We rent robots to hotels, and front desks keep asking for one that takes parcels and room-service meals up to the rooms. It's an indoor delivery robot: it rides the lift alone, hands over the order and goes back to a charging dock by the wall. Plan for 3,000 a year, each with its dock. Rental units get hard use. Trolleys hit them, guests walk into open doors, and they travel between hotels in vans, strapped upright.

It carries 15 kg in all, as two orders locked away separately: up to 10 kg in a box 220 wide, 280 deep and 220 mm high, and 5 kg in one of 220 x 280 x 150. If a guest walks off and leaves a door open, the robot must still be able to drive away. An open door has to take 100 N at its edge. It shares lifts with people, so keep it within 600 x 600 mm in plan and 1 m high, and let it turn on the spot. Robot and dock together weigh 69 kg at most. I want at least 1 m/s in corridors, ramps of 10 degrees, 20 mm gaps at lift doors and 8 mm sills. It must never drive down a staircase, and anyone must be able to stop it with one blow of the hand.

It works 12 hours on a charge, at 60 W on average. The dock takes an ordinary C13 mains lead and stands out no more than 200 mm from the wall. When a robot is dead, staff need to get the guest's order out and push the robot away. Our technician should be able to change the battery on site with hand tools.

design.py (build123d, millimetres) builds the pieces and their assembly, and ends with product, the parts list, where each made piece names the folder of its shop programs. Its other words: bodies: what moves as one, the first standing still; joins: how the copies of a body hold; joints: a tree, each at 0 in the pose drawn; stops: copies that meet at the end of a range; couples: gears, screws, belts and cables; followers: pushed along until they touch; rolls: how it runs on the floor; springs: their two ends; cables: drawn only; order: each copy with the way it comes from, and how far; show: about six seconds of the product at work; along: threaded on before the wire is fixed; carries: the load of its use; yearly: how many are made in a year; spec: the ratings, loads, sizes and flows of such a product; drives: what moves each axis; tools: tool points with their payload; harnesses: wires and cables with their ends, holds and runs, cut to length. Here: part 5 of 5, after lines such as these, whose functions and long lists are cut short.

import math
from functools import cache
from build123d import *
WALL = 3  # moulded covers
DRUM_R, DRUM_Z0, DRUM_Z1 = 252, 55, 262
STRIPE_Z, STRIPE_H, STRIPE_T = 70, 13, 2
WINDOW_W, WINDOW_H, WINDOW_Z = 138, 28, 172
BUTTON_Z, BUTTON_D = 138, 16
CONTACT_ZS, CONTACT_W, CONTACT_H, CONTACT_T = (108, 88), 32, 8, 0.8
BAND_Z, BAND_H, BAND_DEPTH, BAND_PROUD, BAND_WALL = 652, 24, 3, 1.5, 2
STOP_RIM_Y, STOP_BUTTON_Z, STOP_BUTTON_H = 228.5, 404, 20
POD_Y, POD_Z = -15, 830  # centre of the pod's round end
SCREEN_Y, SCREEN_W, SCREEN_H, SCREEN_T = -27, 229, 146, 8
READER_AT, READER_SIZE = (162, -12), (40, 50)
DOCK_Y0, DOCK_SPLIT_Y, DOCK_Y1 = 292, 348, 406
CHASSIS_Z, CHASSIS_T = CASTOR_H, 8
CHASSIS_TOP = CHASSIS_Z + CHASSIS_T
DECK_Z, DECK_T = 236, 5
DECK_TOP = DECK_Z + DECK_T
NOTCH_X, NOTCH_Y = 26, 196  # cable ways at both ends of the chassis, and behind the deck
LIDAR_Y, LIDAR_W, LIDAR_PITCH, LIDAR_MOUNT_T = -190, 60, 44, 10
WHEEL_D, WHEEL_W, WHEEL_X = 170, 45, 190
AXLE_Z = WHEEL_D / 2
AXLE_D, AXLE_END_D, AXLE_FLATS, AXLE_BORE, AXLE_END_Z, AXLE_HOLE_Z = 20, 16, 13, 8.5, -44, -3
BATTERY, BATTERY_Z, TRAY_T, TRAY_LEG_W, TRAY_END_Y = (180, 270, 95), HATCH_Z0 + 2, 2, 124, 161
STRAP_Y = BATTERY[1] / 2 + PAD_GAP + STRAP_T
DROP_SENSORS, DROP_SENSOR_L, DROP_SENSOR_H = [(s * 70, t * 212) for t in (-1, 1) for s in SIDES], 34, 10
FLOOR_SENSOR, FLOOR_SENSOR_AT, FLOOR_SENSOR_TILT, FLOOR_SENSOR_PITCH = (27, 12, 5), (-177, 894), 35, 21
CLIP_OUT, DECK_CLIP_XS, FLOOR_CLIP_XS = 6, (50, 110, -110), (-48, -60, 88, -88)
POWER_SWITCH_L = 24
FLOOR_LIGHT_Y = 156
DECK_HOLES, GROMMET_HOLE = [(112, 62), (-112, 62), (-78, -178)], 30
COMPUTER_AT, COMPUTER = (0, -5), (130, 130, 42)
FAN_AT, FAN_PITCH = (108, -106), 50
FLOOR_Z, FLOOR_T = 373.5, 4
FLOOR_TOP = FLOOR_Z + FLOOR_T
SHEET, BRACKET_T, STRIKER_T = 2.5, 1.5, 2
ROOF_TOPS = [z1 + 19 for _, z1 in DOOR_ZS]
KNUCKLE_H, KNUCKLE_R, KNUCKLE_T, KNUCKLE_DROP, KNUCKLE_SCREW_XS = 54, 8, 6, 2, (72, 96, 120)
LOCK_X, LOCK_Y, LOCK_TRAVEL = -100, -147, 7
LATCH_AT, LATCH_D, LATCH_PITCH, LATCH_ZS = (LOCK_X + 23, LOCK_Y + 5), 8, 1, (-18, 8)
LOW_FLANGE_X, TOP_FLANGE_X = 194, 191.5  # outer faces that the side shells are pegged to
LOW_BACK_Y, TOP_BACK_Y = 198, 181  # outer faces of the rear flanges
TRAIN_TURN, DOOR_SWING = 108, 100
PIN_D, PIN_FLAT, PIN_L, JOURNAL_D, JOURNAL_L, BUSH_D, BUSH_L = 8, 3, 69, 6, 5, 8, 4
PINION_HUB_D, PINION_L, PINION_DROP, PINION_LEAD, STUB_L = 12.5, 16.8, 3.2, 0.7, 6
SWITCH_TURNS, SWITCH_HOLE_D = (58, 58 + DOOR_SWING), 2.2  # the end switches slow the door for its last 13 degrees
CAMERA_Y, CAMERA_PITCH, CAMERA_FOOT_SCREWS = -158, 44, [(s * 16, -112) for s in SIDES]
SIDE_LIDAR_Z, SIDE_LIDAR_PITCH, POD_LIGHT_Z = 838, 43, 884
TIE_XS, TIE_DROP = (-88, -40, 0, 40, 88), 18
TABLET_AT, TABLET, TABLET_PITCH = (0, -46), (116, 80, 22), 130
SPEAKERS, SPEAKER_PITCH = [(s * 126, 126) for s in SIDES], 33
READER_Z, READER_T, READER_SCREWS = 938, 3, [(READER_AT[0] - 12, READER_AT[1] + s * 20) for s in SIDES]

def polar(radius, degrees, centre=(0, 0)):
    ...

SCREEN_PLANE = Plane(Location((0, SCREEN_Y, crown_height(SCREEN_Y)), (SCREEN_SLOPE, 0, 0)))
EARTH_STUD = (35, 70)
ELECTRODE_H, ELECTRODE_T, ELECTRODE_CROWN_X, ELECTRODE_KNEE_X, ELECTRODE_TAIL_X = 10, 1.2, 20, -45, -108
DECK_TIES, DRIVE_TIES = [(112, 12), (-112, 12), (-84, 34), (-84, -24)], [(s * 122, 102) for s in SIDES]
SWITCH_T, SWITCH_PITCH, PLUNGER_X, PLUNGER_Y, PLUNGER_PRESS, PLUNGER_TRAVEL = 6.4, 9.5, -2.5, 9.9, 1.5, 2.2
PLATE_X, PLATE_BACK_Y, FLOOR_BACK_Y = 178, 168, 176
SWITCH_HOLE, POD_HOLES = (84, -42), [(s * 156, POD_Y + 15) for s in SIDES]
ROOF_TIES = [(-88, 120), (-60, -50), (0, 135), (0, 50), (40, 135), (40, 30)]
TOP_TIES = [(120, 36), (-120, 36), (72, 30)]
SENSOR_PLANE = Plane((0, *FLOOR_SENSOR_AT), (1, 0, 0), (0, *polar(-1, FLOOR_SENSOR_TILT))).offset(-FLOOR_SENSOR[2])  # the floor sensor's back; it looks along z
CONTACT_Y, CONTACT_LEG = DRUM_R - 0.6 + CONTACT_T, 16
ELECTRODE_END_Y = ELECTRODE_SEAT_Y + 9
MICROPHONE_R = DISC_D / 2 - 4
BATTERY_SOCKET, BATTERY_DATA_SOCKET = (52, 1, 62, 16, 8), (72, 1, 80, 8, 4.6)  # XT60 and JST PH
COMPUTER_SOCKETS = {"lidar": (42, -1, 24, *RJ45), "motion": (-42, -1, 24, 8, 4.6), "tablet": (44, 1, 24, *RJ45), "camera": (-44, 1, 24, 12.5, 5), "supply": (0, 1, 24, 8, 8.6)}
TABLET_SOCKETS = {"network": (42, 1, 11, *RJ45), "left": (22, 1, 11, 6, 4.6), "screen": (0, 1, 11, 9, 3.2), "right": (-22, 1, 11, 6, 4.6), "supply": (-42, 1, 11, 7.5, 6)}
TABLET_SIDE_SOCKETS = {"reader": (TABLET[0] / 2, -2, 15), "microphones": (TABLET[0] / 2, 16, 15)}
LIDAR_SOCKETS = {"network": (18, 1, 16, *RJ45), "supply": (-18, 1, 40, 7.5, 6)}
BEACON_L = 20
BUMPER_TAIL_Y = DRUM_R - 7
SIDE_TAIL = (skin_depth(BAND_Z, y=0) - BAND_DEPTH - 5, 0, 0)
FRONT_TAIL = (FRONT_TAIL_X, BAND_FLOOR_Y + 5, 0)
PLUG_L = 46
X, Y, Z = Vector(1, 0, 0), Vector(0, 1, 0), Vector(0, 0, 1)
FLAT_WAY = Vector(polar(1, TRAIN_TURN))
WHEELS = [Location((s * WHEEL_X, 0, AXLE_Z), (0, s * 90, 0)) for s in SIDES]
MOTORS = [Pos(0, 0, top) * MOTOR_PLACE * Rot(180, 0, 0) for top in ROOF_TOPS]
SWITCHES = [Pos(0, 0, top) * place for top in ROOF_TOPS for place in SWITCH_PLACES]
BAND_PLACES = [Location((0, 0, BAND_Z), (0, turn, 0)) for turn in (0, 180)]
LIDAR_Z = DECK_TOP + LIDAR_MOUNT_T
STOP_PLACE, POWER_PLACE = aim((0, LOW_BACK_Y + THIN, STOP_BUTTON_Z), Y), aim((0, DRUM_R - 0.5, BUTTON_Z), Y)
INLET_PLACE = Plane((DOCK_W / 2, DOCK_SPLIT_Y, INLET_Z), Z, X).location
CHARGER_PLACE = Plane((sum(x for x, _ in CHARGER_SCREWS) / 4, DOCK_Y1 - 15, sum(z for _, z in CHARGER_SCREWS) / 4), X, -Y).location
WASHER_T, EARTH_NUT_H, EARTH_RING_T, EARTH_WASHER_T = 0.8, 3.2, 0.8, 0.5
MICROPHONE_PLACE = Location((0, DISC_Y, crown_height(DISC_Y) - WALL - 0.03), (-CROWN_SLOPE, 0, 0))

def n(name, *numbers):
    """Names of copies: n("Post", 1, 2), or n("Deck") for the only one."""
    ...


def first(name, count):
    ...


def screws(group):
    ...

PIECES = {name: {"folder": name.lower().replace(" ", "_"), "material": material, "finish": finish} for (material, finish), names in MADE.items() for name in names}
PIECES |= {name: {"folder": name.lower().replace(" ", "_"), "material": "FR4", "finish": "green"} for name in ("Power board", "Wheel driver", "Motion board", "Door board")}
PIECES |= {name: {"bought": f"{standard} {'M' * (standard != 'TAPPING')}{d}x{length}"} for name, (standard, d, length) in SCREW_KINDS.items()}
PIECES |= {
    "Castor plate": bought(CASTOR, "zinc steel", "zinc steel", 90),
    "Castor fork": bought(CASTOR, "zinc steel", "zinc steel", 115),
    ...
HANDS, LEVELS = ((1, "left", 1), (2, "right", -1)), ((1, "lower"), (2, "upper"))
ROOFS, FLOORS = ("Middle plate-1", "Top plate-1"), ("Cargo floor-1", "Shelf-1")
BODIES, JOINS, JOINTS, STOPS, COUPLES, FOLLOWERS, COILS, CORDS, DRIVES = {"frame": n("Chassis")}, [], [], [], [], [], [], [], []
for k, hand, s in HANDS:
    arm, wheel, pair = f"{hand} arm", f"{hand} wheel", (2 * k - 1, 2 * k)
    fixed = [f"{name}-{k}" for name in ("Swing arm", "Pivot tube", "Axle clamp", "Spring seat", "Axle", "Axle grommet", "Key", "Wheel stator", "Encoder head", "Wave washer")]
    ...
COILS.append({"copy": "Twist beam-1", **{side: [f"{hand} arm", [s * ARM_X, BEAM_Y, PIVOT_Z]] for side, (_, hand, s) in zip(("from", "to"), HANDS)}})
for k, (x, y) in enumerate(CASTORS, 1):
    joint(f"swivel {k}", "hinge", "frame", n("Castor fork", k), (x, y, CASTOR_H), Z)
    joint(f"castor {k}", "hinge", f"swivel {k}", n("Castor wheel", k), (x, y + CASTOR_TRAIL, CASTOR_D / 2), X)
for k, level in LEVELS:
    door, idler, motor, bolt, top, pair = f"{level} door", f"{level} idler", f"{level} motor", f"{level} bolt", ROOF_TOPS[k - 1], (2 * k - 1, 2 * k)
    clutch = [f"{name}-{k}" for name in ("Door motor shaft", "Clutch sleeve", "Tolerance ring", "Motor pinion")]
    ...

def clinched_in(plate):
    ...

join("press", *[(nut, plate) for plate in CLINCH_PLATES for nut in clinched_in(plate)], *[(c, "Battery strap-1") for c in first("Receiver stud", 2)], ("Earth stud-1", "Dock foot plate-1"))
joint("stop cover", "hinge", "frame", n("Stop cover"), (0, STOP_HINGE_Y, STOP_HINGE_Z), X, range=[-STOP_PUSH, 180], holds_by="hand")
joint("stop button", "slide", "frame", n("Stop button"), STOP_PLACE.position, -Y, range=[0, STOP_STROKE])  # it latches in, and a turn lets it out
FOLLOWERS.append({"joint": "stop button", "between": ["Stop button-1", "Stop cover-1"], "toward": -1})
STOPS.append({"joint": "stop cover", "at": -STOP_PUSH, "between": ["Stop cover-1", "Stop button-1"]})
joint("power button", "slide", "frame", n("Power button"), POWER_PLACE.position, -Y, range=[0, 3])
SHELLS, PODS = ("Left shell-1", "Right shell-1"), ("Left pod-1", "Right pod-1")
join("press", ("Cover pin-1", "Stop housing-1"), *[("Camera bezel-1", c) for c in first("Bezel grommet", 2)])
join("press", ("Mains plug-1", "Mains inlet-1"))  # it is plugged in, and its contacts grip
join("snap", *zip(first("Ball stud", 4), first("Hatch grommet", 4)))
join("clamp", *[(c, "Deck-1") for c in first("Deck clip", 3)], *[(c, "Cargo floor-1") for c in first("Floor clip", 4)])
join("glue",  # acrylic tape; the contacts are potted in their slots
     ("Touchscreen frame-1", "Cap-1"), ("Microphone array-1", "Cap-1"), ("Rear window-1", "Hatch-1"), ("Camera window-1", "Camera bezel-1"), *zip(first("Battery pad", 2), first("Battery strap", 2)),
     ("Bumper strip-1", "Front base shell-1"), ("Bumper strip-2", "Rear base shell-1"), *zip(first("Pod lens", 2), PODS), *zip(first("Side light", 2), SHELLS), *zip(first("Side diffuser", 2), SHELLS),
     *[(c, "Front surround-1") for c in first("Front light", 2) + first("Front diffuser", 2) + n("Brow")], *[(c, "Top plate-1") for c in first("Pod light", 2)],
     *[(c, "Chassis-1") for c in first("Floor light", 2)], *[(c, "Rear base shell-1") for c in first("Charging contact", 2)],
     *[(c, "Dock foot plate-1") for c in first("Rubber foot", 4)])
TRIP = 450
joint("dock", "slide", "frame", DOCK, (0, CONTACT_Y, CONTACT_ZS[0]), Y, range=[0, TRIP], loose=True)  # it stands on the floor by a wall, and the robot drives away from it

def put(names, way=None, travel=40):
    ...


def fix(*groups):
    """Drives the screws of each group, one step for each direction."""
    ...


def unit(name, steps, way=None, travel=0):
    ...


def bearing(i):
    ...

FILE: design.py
def drive_module(k, hand, s):
    out = s * X
    hub = put(f"Hub-{k}") + put(bearing(2 * k), -out, 50) + put(f"Wheel rotor-{k}", -out, 50) + put(f"Tyre-{k}", out, 60)
    cover = put(f"Hub cover-{k}") + put(bearing(2 * k - 1), out) + put(f"Encoder ring-{k}", out)
    motor = (put(f"Axle-{k}") + put(f"Key-{k}", -Y) + put(f"Wheel stator-{k}", -out, 70) + put(f"Encoder head-{k}", -out, 50) + put(f"Axle grommet-{k}", -out) + put(f"Wave washer-{k}", out)
             + unit(f"{hand} hub", hub, out, 60) + unit(f"{hand} cover", cover, -out, 50) + fix(f"hub {k}"))
    arm = (put(f"Swing arm-{k}") + put(f"Pivot tube-{k}", out) + put(f"Pivot bush-{2 * k - 1}", X) + put(f"Pivot bush-{2 * k}", -X) + put(f"Spring seat-{k}", Z) + fix(f"seat {k}")
           + unit(f"{hand} hub motor", motor, out, 40) + put(f"Axle clamp-{k}", -Z, 80) + fix(f"clamp {k}")
           + put(f"Pivot block-{k}", Z, 60) + put(f"Pivot screw-{k}", -out, 70) + put(f"Pivot nut-{k}", out) + put(n("Fork pin", 2 * k - 1, 2 * k), Z))
    return unit(f"{hand} drive", arm, -Z, 120) + fix(f"pivot block {k}")


def roof_steps(k, level, plate):
    pair = (2 * k - 1, 2 * k)
    clutch = put(f"Clutch sleeve-{k}") + put(f"Tolerance ring-{k}", Z) + put(f"Motor pinion-{k}", Z)
    return (put(plate) + put(clinched_in(plate), -Z) + put(f"Hinge bush-{2 * k}", Z) + put([f"Door motor-{k}", f"Door motor shaft-{k}"], Z) + fix(f"motor {k}") + unit(f"{level} clutch", clutch, -Z, 40)
            + [step for i, turn in zip(pair, SWITCH_TURNS) for step in put([f"End switch-{i}", f"Switch plunger-{i}"], (*polar(1, turn), -0.4), 25)] + fix(f"switches {k}")
            + put(n("Nut M2", *range(4 * k - 3, 4 * k + 1)), Z)
            + unit(f"{level} pinion", put(f"Door pinion-{k}") + put(f"Pinion stub-{k}", Z), -Z, 40) + put(f"Stud washer-{k + 2}", Z) + fix(f"stub {k}")
            + unit(f"{level} idler", put(f"Idler gear-{k}") + put(f"Idler bush-{k}", -Z), -Z, 40)  # with its dots at those of both pinions
            + put(f"Idler stud-{k}", -Z) + put(f"Stud washer-{k}", Z) + fix(f"stud {k}") + put([f"Lock-{k}", f"Lock bolt-{k}"], Z) + fix(f"lock {k}")
            + put(f"Latch sensor-{k}", Z) + put([f"Release holder-{k}", f"Release knob-{k}"], Z) + fix(f"release {k}"))


def door_steps(k, level):
    name, pair = level.title(), (2 * k - 1, 2 * k)
    leaf = put(f"{name} door-1") + put(f"{name} door panel-1", Y, 80) + put(n("Knuckle", *pair) + n("Striker", k), Y) + fix(f"door {k}", f"knuckles {k}")
    bolt_up = {f"Lock bolt-{k}": LOCK_TRAVEL * Z}
    # The drive is run to its open switch. The pins come with the open door, slid back in its knuckles, and are then pushed home and locked
    pins_back = dict(zip(n("Hinge pin", *pair), ((KNUCKLE_H + JOURNAL_L + 0.5) * Z, -(KNUCKLE_H + PINION_L) * Z)))
    return ([{"put": n(f"{name} liner"), "from": list(-Y), "travel": 420, "aside": bolt_up}] + fix(f"liner {k}", f"door stop {k}") + put(f"Buffer-{k + 4}", Z)
            + [{"put": [pin], "path": [back, -120 * Y]} for pin, back in reversed(pins_back.items())]
            + [{"group": f"{level} leaf", "steps": leaf + put(n("Set screw", *pair), FLAT_WAY)}, {"put": [f"@{level} leaf"], "from": list(-Y), "travel": 120, "aside": bolt_up | pins_back}])

DECK_STEPS = (put("Deck-1") + put(first("Deck grommet", 3), Z) + put(first("Deck clip", 3), Y) + put(first("Board spacer", 16) + first("Shell peg", 4), Z)
              + put(first("Riser", 3) + first("Slot spacer", 4) + n("Navigation computer") + n("Fan"), Z)
              + fix("risers", "slot posts", "computer", "fan") + put(n("Spring seat", 3, 4), -Z) + put(first("Spring guide", 2), -Z) + fix("guides") + put(n("Buffer", 3, 4), -Z)
              + put(n("Power board") + n("Motion board") + first("Wheel driver", 2), Z, 140) + fix("deck boards")
              + unit("scanner", put("Main lidar-1") + put("Lidar mount-1", -Z) + fix("lidar"), Z, 60) + fix("lidar mount"))
MIDDLE_STEPS = (roof_steps(*LEVELS[0], "Middle plate-1") + put("Plate grommet-1", Z) + put(first("Shelf spacer", 4), Z) + fix("shelf posts")
                + unit("camera", put("Camera bracket-1") + put("Depth camera-1", -Y) + fix("camera"), Z, 40) + fix("camera bracket"))
TOP_STEPS = (roof_steps(*LEVELS[1], "Top plate-1") + put(n("Plate grommet", 2, 3, 4), Z) + put(n("Board spacer", 17, 18, 19, 20), Z)
             + put(n("Door board") + n("Interface computer") + first("Speaker", 2), Z) + fix("door board", "interface computer", "speakers")
             + [step for k, _, s in HANDS for step in put([f"Side lidar-{k}", f"Pod light-{k}"], s * X)] + fix("side lidars") + put(first("Cap spacer", 4), Z) + fix("cap")
             + put(n("Board spacer", 21, 22), -Z) + unit("floor sensor", put("Sensor bracket-1") + put("Floor sensor-1", SENSOR_PLANE.z_dir) + fix("floor sensor"), -Z, 100) + fix("sensor bracket"))
STRAP_STEPS = put("Battery strap-1") + put(first("Receiver stud", 2), -Y) + put("Battery pad-1", -Y) + put("Docking receiver-1", Y) + put(first("Nut M3", 2), Y)
STRAP_PATH = [14 * Y, 10 * Z, 60 * Y, 40 * Z, 80 * Y]  # back from under the deck, up, and out over the sill
HATCH_STEPS = put("Hatch-1") + put("Rear window-1", Y) + put(["Power switch-1", "Power button-1"], Y) + put("Panel nut-1", -Y) + put(first("Ball stud", 4), -Y)
HEAD_STEPS = put("Cap-1") + put(n("Card reader") + n("Microphone array"), -Z, 90) + fix("card reader")
DOCK_STEPS = (put("Dock back-1") + put("Charger-1", -Y, 70) + fix("charger")
              + unit("dock foot", put("Dock foot plate-1") + put("Earth stud-1", Y) + put("Earth nut-1", -Y, 120) + put(first("Rubber foot", 4), -Z), Y, 120) + fix("dock foot")
              + put("Mains inlet-1", -Y, 70) + put("Earth washer-1", -Y, 120) + put("Earth nut-2", -Y, 120)
              + unit("dock front", put("Dock front-1") + put(first("Dock buffer", 2) + n("Docking beacon"), -Y) + put(n("Panel nut", 3) + first("Nut M4", 2), Y, 90)
                     + put(first("Dock electrode", 2), Y, 110) + fix("electrodes"), -Y, 60)
              + fix("dock") + put("Mains plug-1", X))
# Four screws in its flanks free the rear panel; behind it, a red knob for each door lifts the bolt without power. The cap's screws lie under the screen, which is on pull-release tape.
# Two set screws free an open door; with its stops, the bezel and four screws out, the liner follows, and bares the door drive.
# On the bench, with the skirt's screws slack, either base shell slides off, for boards and wheels; the front one is unplugged once it is out.
ORDER = (
    put("Chassis-1") + [step for k in range(1, 5) for step in put([f"Castor {part}-{k}" for part in ("plate", "fork", "wheel")], -Z)] + fix("castors")
    + put(first("Drop sensor", 4), Z) + put(first("Buffer", 2) + first("Floor light", 2), -Z, 90)
    + [step for hand in HANDS for step in drive_module(*hand)] + put("Twist beam-1", -Z, 60) + fix("beam 1", "beam 2")
    + put("Battery tray-1", Z, 100) + fix("tray") + unit("front strap", put("Battery strap-2") + put("Battery pad-2", Y), Z, 100) + fix("strap 2")
    + put(first("Post", 4), Z, 130) + fix("posts") + put(first("Suspension spring", 2), Z, 100) + unit("deck", DECK_STEPS, Z, 70) + fix("deck")
    + put("Slot floor-1", Z, 90) + fix("slot floor")
    + unit("lower bay", put("Cargo floor-1") + put(clinched_in("Cargo floor-1"), -Z) + put(first("Floor clip", 4), Y) + put(n("Hinge bush") + first("Lower upright", 4), Z) + fix("uprights 1")
           + put(first("Slot nut", 6), Z, 260) + put("Slot roof-1", -Z) + fix("slot roof"), Z, 60)
    + fix("cargo floor") + unit("middle plate", MIDDLE_STEPS, Z, 50) + fix("roof 1")
    + unit("upper bay", put("Shelf-1") + put(clinched_in("Shelf-1"), -Z) + put(n("Hinge bush", 3) + first("Upper upright", 4), Z) + fix("uprights 2")
           + put(n("Slot nut", *range(7, 13)), Z, 200), Z, 40) + fix("shelf")
    + unit("top plate", TOP_STEPS, Z, 110) + fix("roof 2")
    + put("Stop housing-1", Y, 60) + fix("stop housing") + put(["Stop switch-1", "Stop button-1"], Y, 60) + put("Panel nut-2", -Y)
    + put("Front surround-1", -Y, 130) + fix("surround") + put(first("Front light", 2) + first("Bezel grommet", 2), -Y)
    + [step for k, hand, s in HANDS for step in unit(f"{hand} side", put(SHELLS[k - 1]) + put([PODS[k - 1], f"Side light-{k}"], s * X) + fix(f"pod {k}")
                                                     + put([f"Pod lens-{k}", f"Side diffuser-{k}"], s * X, 60), s * X, 260)]
    + put("Rear panel-1", Y, 90) + fix("rear panel") + put("Stop cover-1", Y) + put("Cover pin-1", X, 60)  # the surround's screws are now drawn down on the shells' tabs
    + put(first("Front diffuser", 2) + n("Brow"), -Y) + unit("head", HEAD_STEPS, Z, 110) + fix("cap posts") + put(["Touchscreen frame-1", "Touchscreen-1"], Z, 60)
    + door_steps(*LEVELS[0]) + door_steps(*LEVELS[1]) + unit("bezel", put("Camera bezel-1") + put("Camera window-1", -Y), -Y, 40)
    + unit("front shell", put("Front base shell-1") + put("Bumper strip-1", -Y), -Y, 260)
    + unit("rear shell", put("Rear base shell-1") + put(n("Bumper strip", 2) + first("Charging contact", 2), Y, 80) + put(first("Hatch grommet", 4), Y), Y, 260)
    + put("Skirt-1", -Z, 90) + fix("skirt")
    + put("Battery-1", Y, 400) + [{"group": "rear strap", "steps": STRAP_STEPS}, {"put": ["@rear strap"], "path": STRAP_PATH}, {"put": screws("strap 1"), "path": [50 * Z, 130 * Y]}]
    + unit("hatch", HATCH_STEPS, Y, 80) + unit("dock", DOCK_STEPS, Y, 60)
)

# ================================================================ wiring
# Rails. VBAT: battery, 25.6 V, fuses of 20 A in the pack and on the board; the pack reports charge, current and temperature over CAN.
#   VDRIVE: from VBAT through the stop relay (30 A), and a fuse of 10 A for each wheel (6 A, 14 A for seconds); a diode leads braking current back past the relay.
#   +24V: from VBAT through the main switch's transistor; TRUNK takes it to the head (fuse 4 A), LOGIC to the wheel drivers and the stop button (0.5 A).
#   CHARGE: dock, 29.2 V 6 A, fuse 7.5 A, through an ideal diode: it charges a flat or switched-off robot, and the contacts are dead off the dock.
#   +12V and +5V (fuses 2.5 A), +12V_PC (3 A): from two converters on the power board, and two more on the door board. DOOR_1, DOOR_2: 12 V, 1 A each, fuses 1.5 A.
# Hub motors, Hall sensors and encoders: a wheel driver each, by the harnesses Left and Right motor, fed by Left and Right drive.
# Stop button (harness Stop): one contact drops the stop relay. The other cuts RUN, which feeds BRAKE_OFF (gate drivers and brake relays), switches DOOR_1 and DOOR_2,
#   and is read by the controllers; the computers stay on. Without BRAKE_OFF the brake relays short the windings, and the robot stops.
# Brake release (a latching button on the power board, behind the hatch): it feeds BRAKE_OFF from VBAT (fuse 0.5 A) and breaks the main switch's loop,
#   so that the robot can be pushed, and can't be switched on until it is braked again.
# Drop sensors, bumpers, docking receiver, floor lights, fan and main lidar: motion board (Front floor, Rear floor, Rear shell, Link, Fan, Lidar supply).
# Door motors, locks, latch sensors, end switches, band lights, pod lights and side lidars: door board (Lower door, Upper door, Band, Left and Right pod), fed by Trunk.
# Floor sensor: on the CAN bus at the door board, so that the motion board hears it directly. Card reader and microphones: interface computer (Reader, Microphones).
CAN, PHASES = ["CANH", "CANL"], ["PHASE_A", "PHASE_B", "PHASE_C"]
LINK = ["+12V", "+5V", "GND", "GND", *CAN, "DRIVE_ON", "STOP_SENSE", "BAT_SENSE", "DOCK_SENSE", "BUMP_REAR", "DOCK_LEFT", "DOCK_RIGHT", "FLOOR_LIGHT", "DROP_3", "DROP_4"]
DRIVER_LOGIC, TRUNK = ["LOGIC", "GND", *CAN, "BRAKE_OFF"], ["TRUNK", "TRUNK", "GND", "GND", *CAN, "RUN"]
DROPS = [net for k in "1234" for net in ("+5V", "GND", f"DROP_{k}")]
SOCKETS = {  # board: reference: family of the plug, and the net of each pin
    "Power board": {
        "J1": ("XT60", ["GND", "BAT"]), "J2": ("VH", ["CHARGE", "GND"]), "J3": ("PH", ["BUMP_REAR", "GND", "", ""]), "J4": ("XH", ["LOGIC", "STOP_OUT", "LOGIC", "RUN"]),
        "J5": ("XT30", ["GND", "VDRIVE_1"]), "J6": ("XT30", ["GND", "VDRIVE_2"]), "J7": ("XH", ["+12V_PC", "GND"]), "J8": ("PH", LINK), "J9": ("XH", TRUNK),
        "J10": ("PH", [*DRIVER_LOGIC, "GND"]), "J11": ("PH", [*DRIVER_LOGIC, ""]), "J12": ("PH", ["+5V", "GND", "DOCK_LEFT", "DOCK_RIGHT", "+12V", "FLOOR_LIGHT"]),
        "J13": ("PH", [*DROPS[6:], ""]), "J14": ("PH", ["SWITCH", "GND"]), "J15": ("PH", [*CAN, ""])},
    "Wheel driver": {
        "J1": ("XT30", ["GND", "VDRIVE"]), "J2": ("PH", [*DRIVER_LOGIC, "ADDRESS"]), "J3": ("VH", PHASES), "J4": ("PH", ["+5V", "GND", "HALL_A", "HALL_B", "HALL_C", "+5V", "GND", "ENC_A", "ENC_B"])},
    "Motion board": {
        "J1": ("PH", LINK), "J2": ("PH", ["HOST_TX", "HOST_RX", "GND"]), "J4": ("XH", ["+12V", "GND"]), "J5": ("PH", ["+5V", "FAN"]),
        "J3": ("PH", [*DROPS[:6], "+12V", "FLOOR_LIGHT"]), "J6": ("PH", ["BUMP_FRONT", "GND", "", ""])},
    "Door board": {
        "J1": ("XH", TRUNK), "J4": ("XH", ["+12V", "BAND"] * 4), "J7": ("XH", ["+12V_PC", "GND"]), "J8": ("PH", ["+5V", "GND", *CAN]),
        **{ref: ("PH", [f"MOTOR_{k}A", f"MOTOR_{k}B", f"DOOR_{k}", f"LOCK_{k}", f"BOLT_{k}", "GND", "+12V", "GND", f"LATCH_{k}", f"SHUT_{k}", "GND", f"OPEN_{k}", "GND"])
           for ref, k in (("J2", 1), ("J3", 2))},
        **{ref: ("PH", ["+5V", "GND", f"SCAN_{k}", "+12V", "POD_LIGHT"]) for ref, k in (("J5", 1), ("J6", 2))}},
}
HARNESSES = []
COLOURS = ["white", "yellow", "green", "blue", "orange", "violet", "grey", "brown"]
POWER, MOTION, DOOR = "Power board-1", "Motion board-1", "Door board-1"


def harness(name, after, ends, holds, runs, wires=(), cables=()):
    HARNESSES.append({"name": name, "after": after, "ends": ends, "holds": holds, "runs": runs, "wires": list(wires), "cables": list(cables)})


def socket(board, ref):
    return {"board": board, "ref": ref}


def end(on, by, at, out, place=Location(), **more):
    plane = Plane(place)
    return {"on": on, "by": by, "at": plane.from_local_coords(Vector(at)), "out": plane.from_local_coords(Vector(out)) - plane.origin, **more}


def port(on, by, centre, depth, opening):
    """The socket of a boxed unit."""
    x, side, z, *_ = opening
    return end(on, by, Vector(centre) + (x, side * depth / 2, z), side * Y, row=X)


def tie(on, at, along):
    return {"tie": on, "at": at, "along": along}


def tape(on, at, along):
    return {"by": "tape", "on": on, "at": at, "along": along}


def fork(at, along):
    return {"at": at, "along": along}


def leads(start, board, ref, to, size="AWG26", amps=0.3):
    """A wire from each pin of a board's socket, but for the CAN pair. `to` lists the far ends in turn, each with its number of pins."""
    pins = [f"{name}.{k + 1}" for name, count in to.items() for k in range(count)]
    nets = SOCKETS[board.rpartition("-")[0]][ref][1]
    colours = ["black" if net == "GND" else "red" if net[:1] == "+" or net in ("BAT", "TRUNK", "LOGIC", "CHARGE") else COLOURS[k % len(COLOURS)] for k, net in enumerate(nets)]
    return [[net, f"{start}.{k}", pin, f"{size} {colour}", amps] for k, (net, pin, colour) in enumerate(zip(nets, pins, colours), 1) if net not in CAN]


def can_pair(start, to, pin):
    return [{"kind": "2x0.14 twisted pair cable", "d": 2.2, "from": start, "to": to, "cores": [[net, str(k), str(k), colour, 0.05] for k, net, colour in zip((pin, pin + 1), CAN, COLOURS[1:])]}]


def computer_port(name, by):
    return port("Navigation computer-1", by, (*COMPUTER_AT, DECK_TOP), COMPUTER[1], COMPUTER_SOCKETS[name])


def lidar_port(name, by):
    return port("Main lidar-1", by, (0, LIDAR_Y, LIDAR_Z), LIDAR_W, LIDAR_SOCKETS[name])


def tablet_port(name, by):
    return port("Interface computer-1", by, (*TABLET_AT, ROOF_TOPS[1]), TABLET[1], TABLET_SOCKETS[name])


def roof_tie(bay, at):
    return tie(ROOFS[bay], (*at, ROOF_TOPS[bay] + 2.5), Y)


def roof_tape(bay, x, y, along, d=2):
    return tape(ROOFS[bay], (x, y, ROOF_TOPS[bay] + d / 2 + 0.2), along)


def deck_clip(k, d):
    return tie(f"Deck clip-{k}", (DECK_CLIP_XS[k - 1], NOTCH_Y + CLIP_OUT + d / 2 + 0.2, DECK_Z + DECK_T / 2), Z)


def floor_clip(k, d=4):
    return tie(f"Floor clip-{k}", (FLOOR_CLIP_XS[k - 1], FLOOR_BACK_Y + CLIP_OUT + d / 2 + 0.2, FLOOR_Z + FLOOR_T / 2), Z)


def drop_ends(*numbers):
    return {f"drop{k}": end(f"Drop sensor-{k}", "lead", (*DROP_SENSORS[k - 1], CHASSIS_TOP + DROP_SENSOR_H), Z) for k in numbers}


def flange_tie(bay, k):
    return tie(ROOFS[bay], (TIE_XS[k], TOP_BACK_Y + 2.5, ROOF_TOPS[bay] - SHEET - TIE_DROP), Z)


# ---------------------------------------------------------------- base
harness("Battery", "@deck",
        {"p": socket(POWER, "J1"), "q": socket(POWER, "J15"),
         **{name: port("Battery-1", by, (0, 0, BATTERY_Z), BATTERY[1], opening) | {"after": "@rear strap"}
            for name, by, opening in (("pack", "XT60", BATTERY_SOCKET), ("gauge", "JST PH 3", BATTERY_DATA_SOCKET))}},
        {"t": deck_clip(1, 9)},
        [{"via": ["p", 115, (50, 197, 305), (50, 210, 275), "t", 115, (51, 200, 192), "pack"], "cover": "braid"}, ["q", 80, (40, 198, 278), "t", 110, (66, 190, 200), "gauge"]],
        leads("p", POWER, "J1", {"pack": 2}, "AWG12 silicone", 16), can_pair("q", "gauge", 1))
harness("Rear shell", "@rear shell",  # plugged and tied through the open hatch; it runs beside and under the battery's way out
        {"charge": socket(POWER, "J2"), "p": {**socket(POWER, "J3"), "fitted_in_place": True}, "bumper": end("Bumper strip-2", "lead", (0, BUMPER_TAIL_Y, STRIPE_Z), -Y),
         **{name: end(f"Charging contact-{k}", "solder", ((CONTACT_W - CONTACT_T) / 2, CONTACT_Y - CONTACT_LEG, z), -Y) for k, name, z in zip((1, 2), ("plus", "minus"), CONTACT_ZS)}},
        {"t": deck_clip(2, 4.5), "low": tape("Rear base shell-1", (*polar(DRUM_R - WALL - 2.8, 72), 113), (*polar(1, 162), 0))},
        [["charge", 140, (45, 198, 288), (100, 204, 270), "t"], ["p", 150, (35, 198, 280), (100, 204, 266), "t"], ["t", 160, (114, 212, 140), "low", 85, (45, 228, 110), (22, 218, 108), "plus"],
         ["low", 95, (45, 228, 103), (20, 214, 98), "minus"], ["low", 125, (40, 226, 100), (10, 214, 92), "bumper"]],
        leads("charge", POWER, "J2", {"plus": 1, "minus": 1}, "AWG18 silicone", 6) + leads("p", POWER, "J3", {"bumper": 2}))
harness("Main switch", "@hatch",  # its loop lets the hatch come 200 mm off
        {"p": socket(POWER, "J14"), "switch": end("Power switch-1", "solder", (0, 0, -POWER_SWITCH_L), -Z, POWER_PLACE, row=X, pitch=6)}, {"t": tape("Hatch-1", (-30, 245.5, 140), X)},
        [["p", 300, (2, 200, 288), (-10, 228, 250), (-70, 226, 200), (-65, 232, 145), "t", 85, (-14, 222, 140), (-8, 208, 138), "switch"]], leads("p", POWER, "J14", {"switch": 2}))
harness("Rear floor", "@deck",  # it runs beside and under the battery's way out
        {"p": socket(POWER, "J12"), "q": socket(POWER, "J13"), "receiver": end("Docking receiver-1", "JST PH 4", (0, STRAP_Y + 8, WINDOW_Z + 8), Z, row=X, after="@rear strap", keyed="black housing"),
         "light": end("Floor light-1", "lead", (0, FLOOR_LIGHT_Y + 9, CHASSIS_Z - 2), Y), **drop_ends(3, 4)},
        {"t": deck_clip(3, 5), "low": tape("Chassis-1", (-8, 185, CHASSIS_Z - 1.2), Y),
         **{name: tape("Chassis-1", (x, 174, CHASSIS_TOP + 2), X) for name, x in (("foot", -92), ("cross", -42), ("far", 42))}},
        [["p", 145, (-30, 198, 276), (-100, 204, 266), "t", 170, (-95, 196, 205), (-20, 160, 212), "receiver"], ["q", 155, (-35, 196, 283), (-100, 204, 270), "t"],
         ["t", 158, (-116, 182, 125), "foot", 52, "cross", 86, "far", 70, (68, 190, 112), "drop3"], ["cross", 90, (-30, 190, 104), (-55, 210, 117), "drop4"],
         ["cross", 85, (-14, 186, 96), (-10, 206, 89), "low", 25, "light"]],
        leads("p", POWER, "J12", {"receiver": 4, "light": 2}) + leads("q", POWER, "J13", {"drop3": 3, "drop4": 3}))
harness("Front floor", "@deck", {"p": socket(MOTION, "J3"), "light": end("Floor light-2", "lead", (0, -FLOOR_LIGHT_Y - 9, CHASSIS_Z - 2), -Y), **drop_ends(1, 2)},
        {"low": tape("Chassis-1", (-10, -187, CHASSIS_Z - 1.2), Y), "y": fork((*DECK_HOLES[2], 205), Z), "cross": tape("Chassis-1", (10, -170, CHASSIS_TOP + 1.3), X),
         "edge": tape("Chassis-1", (-40, -200, CHASSIS_TOP + 1.2), X)},
        [["p", 130, (-84, -155, 282), (*DECK_HOLES[2], 245), "y", 114, "drop2"], ["y", 165, "cross", 115, (55, -195, 126), "drop1"], ["y", 140, (-62, -188, 110), "edge", 60, (-14, -206, 90), "low", 25, "light"]],
        leads("p", MOTION, "J3", {"drop1": 3, "drop2": 3, "light": 2}))
BUMPER_PLUG = Vector(0, WALL + 5 - DRUM_R, 170)  # an inline pair inside the front shell, reached from above when the shell is drawn out
harness("Bumper tail", "Bumper strip-1",  # its housing goes on once the leads are through the shell
        {"bumper": end("Bumper strip-1", "lead", (0, -BUMPER_TAIL_Y, STRIPE_Z), Y),
         "plug": end("Front base shell-1", "JST SM 2", BUMPER_PLUG, -Z, row=X, mates="Front bumper.plug", fitted_in_place=True)},
        {"t": tape("Front base shell-1", (0, WALL + 1.3 - DRUM_R, 125), Z)}, [["bumper", 75, (0, -228, 88), "t", 36, "plug"]],
        [[net, f"plug.{k}", f"bumper.{k}", f"AWG26 {colour}", 0.3] for k, net, colour in ((1, "BUMP_FRONT", "white"), (2, "GND", "black"))])
harness("Front bumper", "@deck",  # its loop lets the shell come right off before it is unplugged
        {"p": socket(MOTION, "J6"), "plug": end("Front base shell-1", "JST SM 2", BUMPER_PLUG, Z, row=X, mates="Bumper tail.plug")},
        {"t": tape("Deck-1", (-40, -205, DECK_Z - 1.2), X)},
        [["p", 165, (-105, -160, 278), (-84, -184, 240), (-72, -194, 222), "t", 350, (60, -205, 215), (105, -185, 170), (60, -180, 140), (15, -205, 190), (2, -235, 208), "plug"]],
        leads("p", MOTION, "J6", {"plug": 2}))
for k, hand, s in HANDS:
    driver, supply, logic = f"Wheel driver-{k}", f"J{4 + k}", f"J{9 + k}"
    later = {"after": "@deck"}
    harness(f"{hand.title()} motor", f"Axle grommet-{k}",  # threaded through the axle while the hub is still open
            {"phases": {**socket(driver, "J3"), "fitted_in_place": True, **later}, "sensors": {**socket(driver, "J4"), "fitted_in_place": True, **later},
             "stator": end(f"Wheel stator-{k}", "lead", (0, 33, -6), -Y, WHEELS[k - 1]), "encoder": end(f"Encoder head-{k}", "lead", (21, 9, -8), Y, WHEELS[k - 1])},
            {"in": fork((s * (WHEEL_X - 5), 17, AXLE_Z), Y), "out": {"by": f"Axle grommet-{k}", "at": (s * (WHEEL_X + AXLE_END_Z + 3), 0, AXLE_Z), "along": X},
             "t": tie("Deck-1", (*DECK_TIES[k - 1], DECK_Z - 3), Y) | later, "y": fork((*DECK_HOLES[k - 1], 262), Z)},
            [["stator", 17, "in"], {"via": ["in", 58, (s * (WHEEL_X + AXLE_HOLE_Z - 1.5), 1.5, AXLE_Z), "out"], "cover": "braid"}, ["encoder", 26, "in"],
             {"via": ["out", 200, (s * 112, -6, 115), (s * 112, -25, 195), "t", 85, (s * 112, 45, 224), "y"], "cover": "braid"}, ["y", 85, "phases"], ["y", 90, "sensors"]],
            [[net, f"phases.{i}", f"stator.{i + 5}", f"AWG20 PTFE {colour}", 6] for i, net, colour in zip((1, 2, 3), PHASES, COLOURS[1:])]
            + leads("sensors", driver, "J4", {"stator": 5, "encoder": 4}, "AWG28 flex", 0.05))
    harness(f"{hand.title()} drive", "@deck", {"p": socket(POWER, supply), "q": socket(POWER, logic), "supply": socket(driver, "J1"), "logic": socket(driver, "J2")},
            {"t": tie("Deck-1", (*DRIVE_TIES[k - 1], DECK_TOP + 3), X)}, [["p", 90, "t", 115, "supply"], ["q", 80, "t", 135, "logic"]],
            [["GND", "p.1", "supply.1", "AWG16 silicone black", 6], [f"VDRIVE_{k}>VDRIVE", "p.2", "supply.2", "AWG16 silicone red", 6]]
            + leads("q", POWER, logic, {"logic": 5}) + [["GND>ADDRESS", "q.6", "logic.6", "AWG26 black"]] * (s > 0), can_pair("q", "logic", 3))
harness("Link", "@deck", {"p": socket(POWER, "J8"), "m": socket(MOTION, "J1")}, {name: tie("Deck-1", (*at, DECK_TOP + 3), Y) for name, at in zip("ab", DECK_TIES[2:])},
        [["p", 120, "a", 60, "b", 75, "m"]], leads("p", POWER, "J8", {"m": len(LINK)}), can_pair("p", "m", 5))
harness("Computer supply", "@deck", {"p": socket(POWER, "J7"), "pc": computer_port("supply", "JST VH 2")}, {}, [["p", 70, "pc"]], leads("p", POWER, "J7", {"pc": 2}, "AWG22", 1.7))
harness("Host", "@deck", {"p": socket(MOTION, "J2"), "pc": computer_port("motion", "JST PH 3")}, {}, [["p", 60, "pc"]], leads("p", MOTION, "J2", {"pc": 3}))
harness("Lidar supply", "@deck", {"p": socket(MOTION, "J4"), "lidar": lidar_port("supply", "JST XH 2")}, {}, [["p", 100, "lidar"]], leads("p", MOTION, "J4", {"lidar": 2}, "AWG24", 0.4))
harness("Lidar data", "@deck", {"pc": computer_port("lidar", "RJ45"), "lidar": lidar_port("network", "RJ45")}, {}, [["pc", 55, "lidar"]], cables=[{"kind": "Cat6 slim patch cable", "d": 3.8, "from": "pc", "to": "lidar"}])
harness("Fan", "@deck", {"p": socket(MOTION, "J5"), "fan": end("Fan-1", "lead", (FAN_AT[0] - 30, FAN_AT[1], DECK_TOP + 10), -X)}, {"t": tape("Deck-1", (0, -92, DECK_TOP + 1.2), X)},
        [["p", 115, (-60, -102, 280), "t", 85, "fan"]], leads("p", MOTION, "J5", {"fan": 2}))

# ---------------------------------------------------------------- up the back
harness("Stop", "Panel nut-2", {"p": socket(POWER, "J4"), "stop": end("Stop switch-1", "solder", (-BUTTON_D / 2, LOW_BACK_Y - 13, STOP_BUTTON_Z), -X, row=Z, pitch=2.5)}, {"t": floor_clip(1)},
        [["p", 125, "t", 60, "stop"]], leads("p", POWER, "J4", {"stop": 4}, "AWG24", 0.1))
harness("Trunk", "@top plate", {"p": socket(POWER, "J9"), "head": socket(DOOR, "J1")}, {"t": floor_clip(2, 5.6), "a": flange_tie(0, 1), "b": flange_tie(1, 1)},
        [{"via": ["p", 120, "t", 266, "a", 248, "b", 120, (-43, 160, 948), "head"], "cover": "braid"}], leads("p", POWER, "J9", {"head": len(TRUNK)}, "AWG22", 1), can_pair("p", "head", 5))
harness("Network", "@top plate", {"pc": computer_port("tablet", "RJ45"), "head": tablet_port("network", "RJ45")},
        {"t": floor_clip(3), "a": flange_tie(0, 4), "b": flange_tie(1, 4), "c": roof_tape(1, 92, 118, Y, 4)},
        [["pc", 175, (70, 150, 305), "t", 263, "a", 248, "b", 105, (90, 162, 922), "c", 130, (70, 52, 925), "head"]], cables=[{"kind": "Cat6 slim patch cable", "d": 3.8, "from": "pc", "to": "head"}])
harness("Camera", "@middle plate", {"pc": computer_port("camera", "USB-A"), "camera": end("Depth camera-1", "lead", (-30, CAMERA_Y - 4, BAND_Z + 3), -X)},
        {"t": floor_clip(4), "a": flange_tie(0, 0), "b": roof_tie(0, ROOF_TIES[0]), "c": roof_tape(0, -74, 35, Y, 3.5), "d": roof_tie(0, ROOF_TIES[1])},
        [["pc", 170, (-70, 150, 305), "t", 263, "a", 95, (-88, 168, 668), "b", 88, "c", 88, "d", 135, (-56, -135, 661), "camera"]], cables=[{"kind": "USB cable", "d": 3.5, "from": "pc", "to": "camera", "amps": 0.4}])

# ---------------------------------------------------------------- bays and head
for k, level in LEVELS:
    top = ROOF_TOPS[k - 1]
    rising = {"a": flange_tie(1, 3), "b": roof_tie(0, ROOF_TIES[4]), "t": roof_tie(0, ROOF_TIES[5])} if k == 1 else {"t": roof_tie(1, TOP_TIES[2])}
    harness(f"{level.title()} door", ("@middle plate", "@top plate")[k - 1],
            {"p": socket(DOOR, f"J{k + 1}"), "motor": end(f"Door motor-{k}", "solder", (-70.5, 0, -12.5), -X, MOTORS[k - 1], row=FLAT_WAY.cross(Z), pitch=16),
             "lock": end(f"Lock-{k}", "lead", (LOCK_X + 7, LOCK_Y + 8, top + 6), Y), "latch": end(f"Latch sensor-{k}", "lead", (*LATCH_AT, top + LATCH_ZS[1]), Z),
             **{name: end(f"End switch-{i}", "solder", (-3.6, -9.3, SWITCH_T / 2), -Y, SWITCHES[i - 1], row=Plane(SWITCHES[i - 1]).x_dir, pitch=8.8) for i, name in ((2 * k - 1, "shut"), (2 * k, "open"))}},
            {**rising, "y": fork((*SWITCH_HOLE, top), Z), "side": roof_tape(k - 1, 76, -80, Y, 3.5), "front": roof_tape(k - 1, -42, -100, X, 3.5)},
            [{"via": ["p", 115, (41, 160, 945), "a", 260, (40, 183, 690), "b", 108, "t"], "cover": "braid"} if k == 1 else ["p", 70, "t"],
             ["t", 100 if k == 1 else 80, "motor"], ["t", 120, "side", 145, (55, -108, top + 4), "front", 80, "lock"], ["front", 85, (-72, -122, top + 18), "latch"],
             ["t", 85, "y", 90, (135, -55, top - 10), "shut"], ["y", 70, (75, -75, top - 10), "open"]],
            leads("p", DOOR, f"J{k + 1}", {"motor": 2, "lock": 4, "latch": 3, "shut": 2, "open": 2}, amps=0.6))
harness("Band", "@middle plate",
        {"p": socket(DOOR, "J4"), **{f"front{k}": end(f"Front light-{k}", "JST GH 2", FRONT_TAIL, Y, BAND_PLACES[k - 1]) for k in (1, 2)},
         **{f"side{k}": end(f"Side light-{k}", "JST GH 2", SIDE_TAIL, -X, BAND_PLACES[k - 1]) for k in (1, 2)}},
        {"a": flange_tie(1, 2), "b": roof_tie(0, ROOF_TIES[2]), "t": roof_tie(0, ROOF_TIES[3]),
         **{f"f{k}": roof_tape(0, s * 20, -70, Y) for k, _, s in HANDS}, **{f"s{k}": roof_tape(0, s * 105, 0, X) for k, _, s in HANDS}},
        [{"via": ["p", 115, (4, 160, 945), "a", 260, (0, 183, 690), "b", 88, "t"], "cover": "braid"},
         *[run for k, _, s in HANDS for run in (["t", 126, f"f{k}", 143, (s * 44, -120, 670), f"front{k}"], ["t", 135, f"s{k}", 125, (s * 140, 18, 672), f"side{k}"])]],
        leads("p", DOOR, "J4", {"front1": 2, "front2": 2, "side1": 2, "side2": 2}))
for k, hand, s in HANDS:
    x, y = POD_HOLES[k - 1]
    harness(f"{hand.title()} pod", "@top plate",
            {"p": socket(DOOR, f"J{4 + k}"), "lidar": end(f"Side lidar-{k}", "JST GH 3", (s * TOP_FLANGE_X, POD_Y, SIDE_LIDAR_Z), -s * X, row=Y),
             "light": end(f"Pod light-{k}", "JST GH 2", (s * (TOP_FLANGE_X - 4), POD_Y, POD_LIGHT_Z), -s * X), "audio": tablet_port(hand, "JST PH 2"),
             "speaker": end(f"Speaker-{k}", "lead", Vector(SPEAKERS[k - 1]) + (0, -20, ROOF_TOPS[1] + 1.2), -Y)},
            {"t": roof_tie(1, TOP_TIES[k - 1]), "y": fork((x, y, ROOF_TOPS[1] - 3), Z)},
            [["p", 90, "t", 60, "y", 80, (s * 168, -8, 860), "lidar"], ["y", 45, "light"], ["speaker", 75, "t", 150, (s * 90, 4, 925), (s * 40, 16, 932), "audio"]],
            leads("p", DOOR, f"J{4 + k}", {"lidar": 3, "light": 2}, amps=0.4) + [[f"SPEAKER_{k}{pole}", f"audio.{i}", f"speaker.{i}", f"AWG26 {colour}", 0.9] for i, pole, colour in ((1, "+", "red"), (2, "-", "black"))])

harness("Floor sensor", "@top plate", {"p": socket(DOOR, "J8"), "sensor": end("Floor sensor-1", "lead", (-FLOOR_SENSOR[0] / 2, 0, 2), -X, SENSOR_PLANE.location)},
        {"a": roof_tape(1, -80, 10, Y, 3.2), "b": roof_tape(1, -80, -66, Y, 3.2), "c": roof_tape(1, -40, -118, Y, 3.2)},
        [["p", 110, (-72, 55, 935), "a", 80, "b", 80, (-58, -96, 911), "c", 80, (-36, -160, 899), "sensor"]], leads("p", DOOR, "J8", {"sensor": 4}), can_pair("p", "sensor", 3))
for name, far, nets, via in (("reader", end("Card reader-1", "lead", (READER_AT[0] - READER_SIZE[0] / 2, READER_AT[1], READER_Z - READER_T / 2), -X), ("+5V", "GND", "READER_TX", "READER_RX", "READER_CARD"), [130, (100, -30, 945)]),
                             ("microphones", end("Microphone array-1", "lead", (0, -MICROPHONE_R, -3), -Y, MICROPHONE_PLACE), ("+5V", "GND", "USB_P", "USB_N"), [200, (78, -10, 940), (40, 55, 962)])):
    harness(name.title(), "@head",  # plugged through the opening for the screen
            {"pc": end("Interface computer-1", f"JST PH {len(nets)}", TABLET_SIDE_SOCKETS[name], X, Pos(*TABLET_AT, ROOF_TOPS[1]), row=Y), "unit": far}, {}, [["pc", *via, "unit"]],
            cables=[{"kind": f"{len(nets)}x0.08 screened cable", "d": 2.6, "from": "pc", "to": "unit", "cores": [[net, str(k), str(k), COLOURS[k], 0.1] for k, net in enumerate(nets, 1)]}])
harness("Interface supply", "@top plate", {"p": socket(DOOR, "J7"), "pc": tablet_port("supply", "JST XH 2")}, {}, [["p", 100, "pc"]], leads("p", DOOR, "J7", {"pc": 2}, "AWG22", 1.2))
harness("Screen", "@top plate", {"pc": tablet_port("screen", "USB-C"), "screen": end("Touchscreen frame-1", "USB-C", (-40, 15, -SCREEN_T - 3.5), -X, SCREEN_PLANE.location, row=SCREEN_PLANE.y_dir)}, {},
        [["pc", 175, (-20, 55, 930), (-70, 30, 940), "screen"]], cables=[{"kind": "USB cable", "d": 3, "from": "pc", "to": "screen", "amps": 0.8}])

# ---------------------------------------------------------------- dock
MAINS = {"L": ("brown", -7, -3), "N": ("blue", 7, -3), "PE": ("green-yellow", 0, 4)}
INLET_TABS = {net: Plane(INLET_PLACE).from_local_coords((x, y, -24)) for net, (_, x, y) in MAINS.items()}
harness("Dock mains", "Mains inlet-1",
        {"inlet": end("Mains inlet-1", "spade 4.8", (0, 0, -24), -Z, INLET_PLACE, pins=INLET_TABS), "charger": end("Charger-1", "lead", (35, -40, 20), -Y, CHARGER_PLACE),
         "earth": end("Earth nut-1", "ring M4", (EARTH_STUD[0], DOCK_Y1 - EARTH_NUT_H, EARTH_STUD[1]), Z, row=-Y)}, {},
        [{"via": ["inlet", 150, "charger"], "cover": "sleeve"}, ["inlet", 110, "earth"]],
        [[net, f"inlet.{net}", to, f"0.75 mm2 {colour}", 2] for to, (net, (colour, *_)) in zip(("charger.1", "charger.2", "earth.1"), MAINS.items())])
harness("Dock output", "Mains inlet-1",
        {"charger": end("Charger-1", "lead", (-35, -40, 20), -Y, CHARGER_PLACE), "beacon": end("Docking beacon-1", "solder", (0, DOCK_Y0 + BEACON_L, WINDOW_Z), Y, row=X, pitch=6),
         **{name: end(f"Dock electrode-{k}", "solder", (ELECTRODE_TAIL_X + ELECTRODE_T / 2, ELECTRODE_END_Y, z), Y) for k, name, z in zip((1, 2), ("plus", "minus"), CONTACT_ZS)}},
        {"t": tape("Dock back-1", (-85, DOCK_Y1 - WALL - 2.6, 160), Z)}, [["charger", 75, "t", 170, "plus"], ["t", 180, "minus"], ["t", 175, "beacon"]],
        [["CHARGE", "charger.1", "plus.1", "AWG18 silicone red", 6], ["GND", "charger.2", "minus.1", "AWG18 silicone black", 6],
         ["+5V", "charger.3", "beacon.1", "AWG24 orange", 0.1], ["GND", "charger.4", "beacon.2", "AWG24 black", 0.1]])
harness("Mains cord", "@dock",
        {"plug": end("Mains inlet-1", "C13", (0, 0, PLUG_L), Z, INLET_PLACE, drawn="Mains plug-1"), "wall": {"by": "open", "body": "dock", "at": (400, DOCK_Y1, 4), "out": -X}}, {},
        [["plug", 305, (240, DOCK_SPLIT_Y + 5, 70), (300, DOCK_Y1 - 15, 6), "wall"]], cables=[{"kind": "3x0.75 mains cord", "d": 6, "from": "plug", "to": "wall", "amps": 2}])

product = {
    "name": "Hotel delivery robot",
    "yearly": 3000,
    "pieces": PIECES,
    "bodies": BODIES,
    "joins": JOINS,
    "joints": JOINTS,
    "stops": STOPS,
    "couples": COUPLES,
    "followers": FOLLOWERS,
    "springs": COILS,
    "cables": CORDS,
    "drives": DRIVES,
    "rolls": {"along": list(-Y), "wheels": [["left wheel", "Tyre-1"], ["right wheel", "Tyre-2"], *[[f"castor {k}", f"Castor wheel-{k}"] for k in range(1, 5)]]},
    "tools": [{"on": "Lower liner-1", "at": [0, 0, FLOOR_TOP + 5], "payload_kg": 15}],  # the two bays share it
    "carries": [{"on": ["Lower liner-1"], "newtons": 100}, {"on": ["Upper liner-1"], "newtons": 50}],
    "harnesses": HARNESSES,
    "order": ORDER,
    "show": [
        {"move": {"roll": TRIP, "dock": TRIP}, "seconds": 1.2},
        {"move": {"lower bolt": LOCK_TRAVEL, "upper bolt": LOCK_TRAVEL}, "seconds": 0.2},
        {"move": {"lower door": DOOR_SWING, "upper door": DOOR_SWING}, "seconds": 2.9},
        {"move": {"lower door": 0, "upper door": 0}, "seconds": 2.9},
        {"move": {"lower bolt": 0, "upper bolt": 0}, "seconds": 0.2},
        {"move": {"roll": 0, "dock": 0}, "seconds": 1.2},
    ],
    "spec": {"grams": 69000, "size": [None, None, 1000], "volts": 25.6, "watts": 60, "run_hours": 12,
             "loads": [{"joint": f"{level} door", "newtons": 100} for _, level in LEVELS]},  # a guest bumps into an open door
}
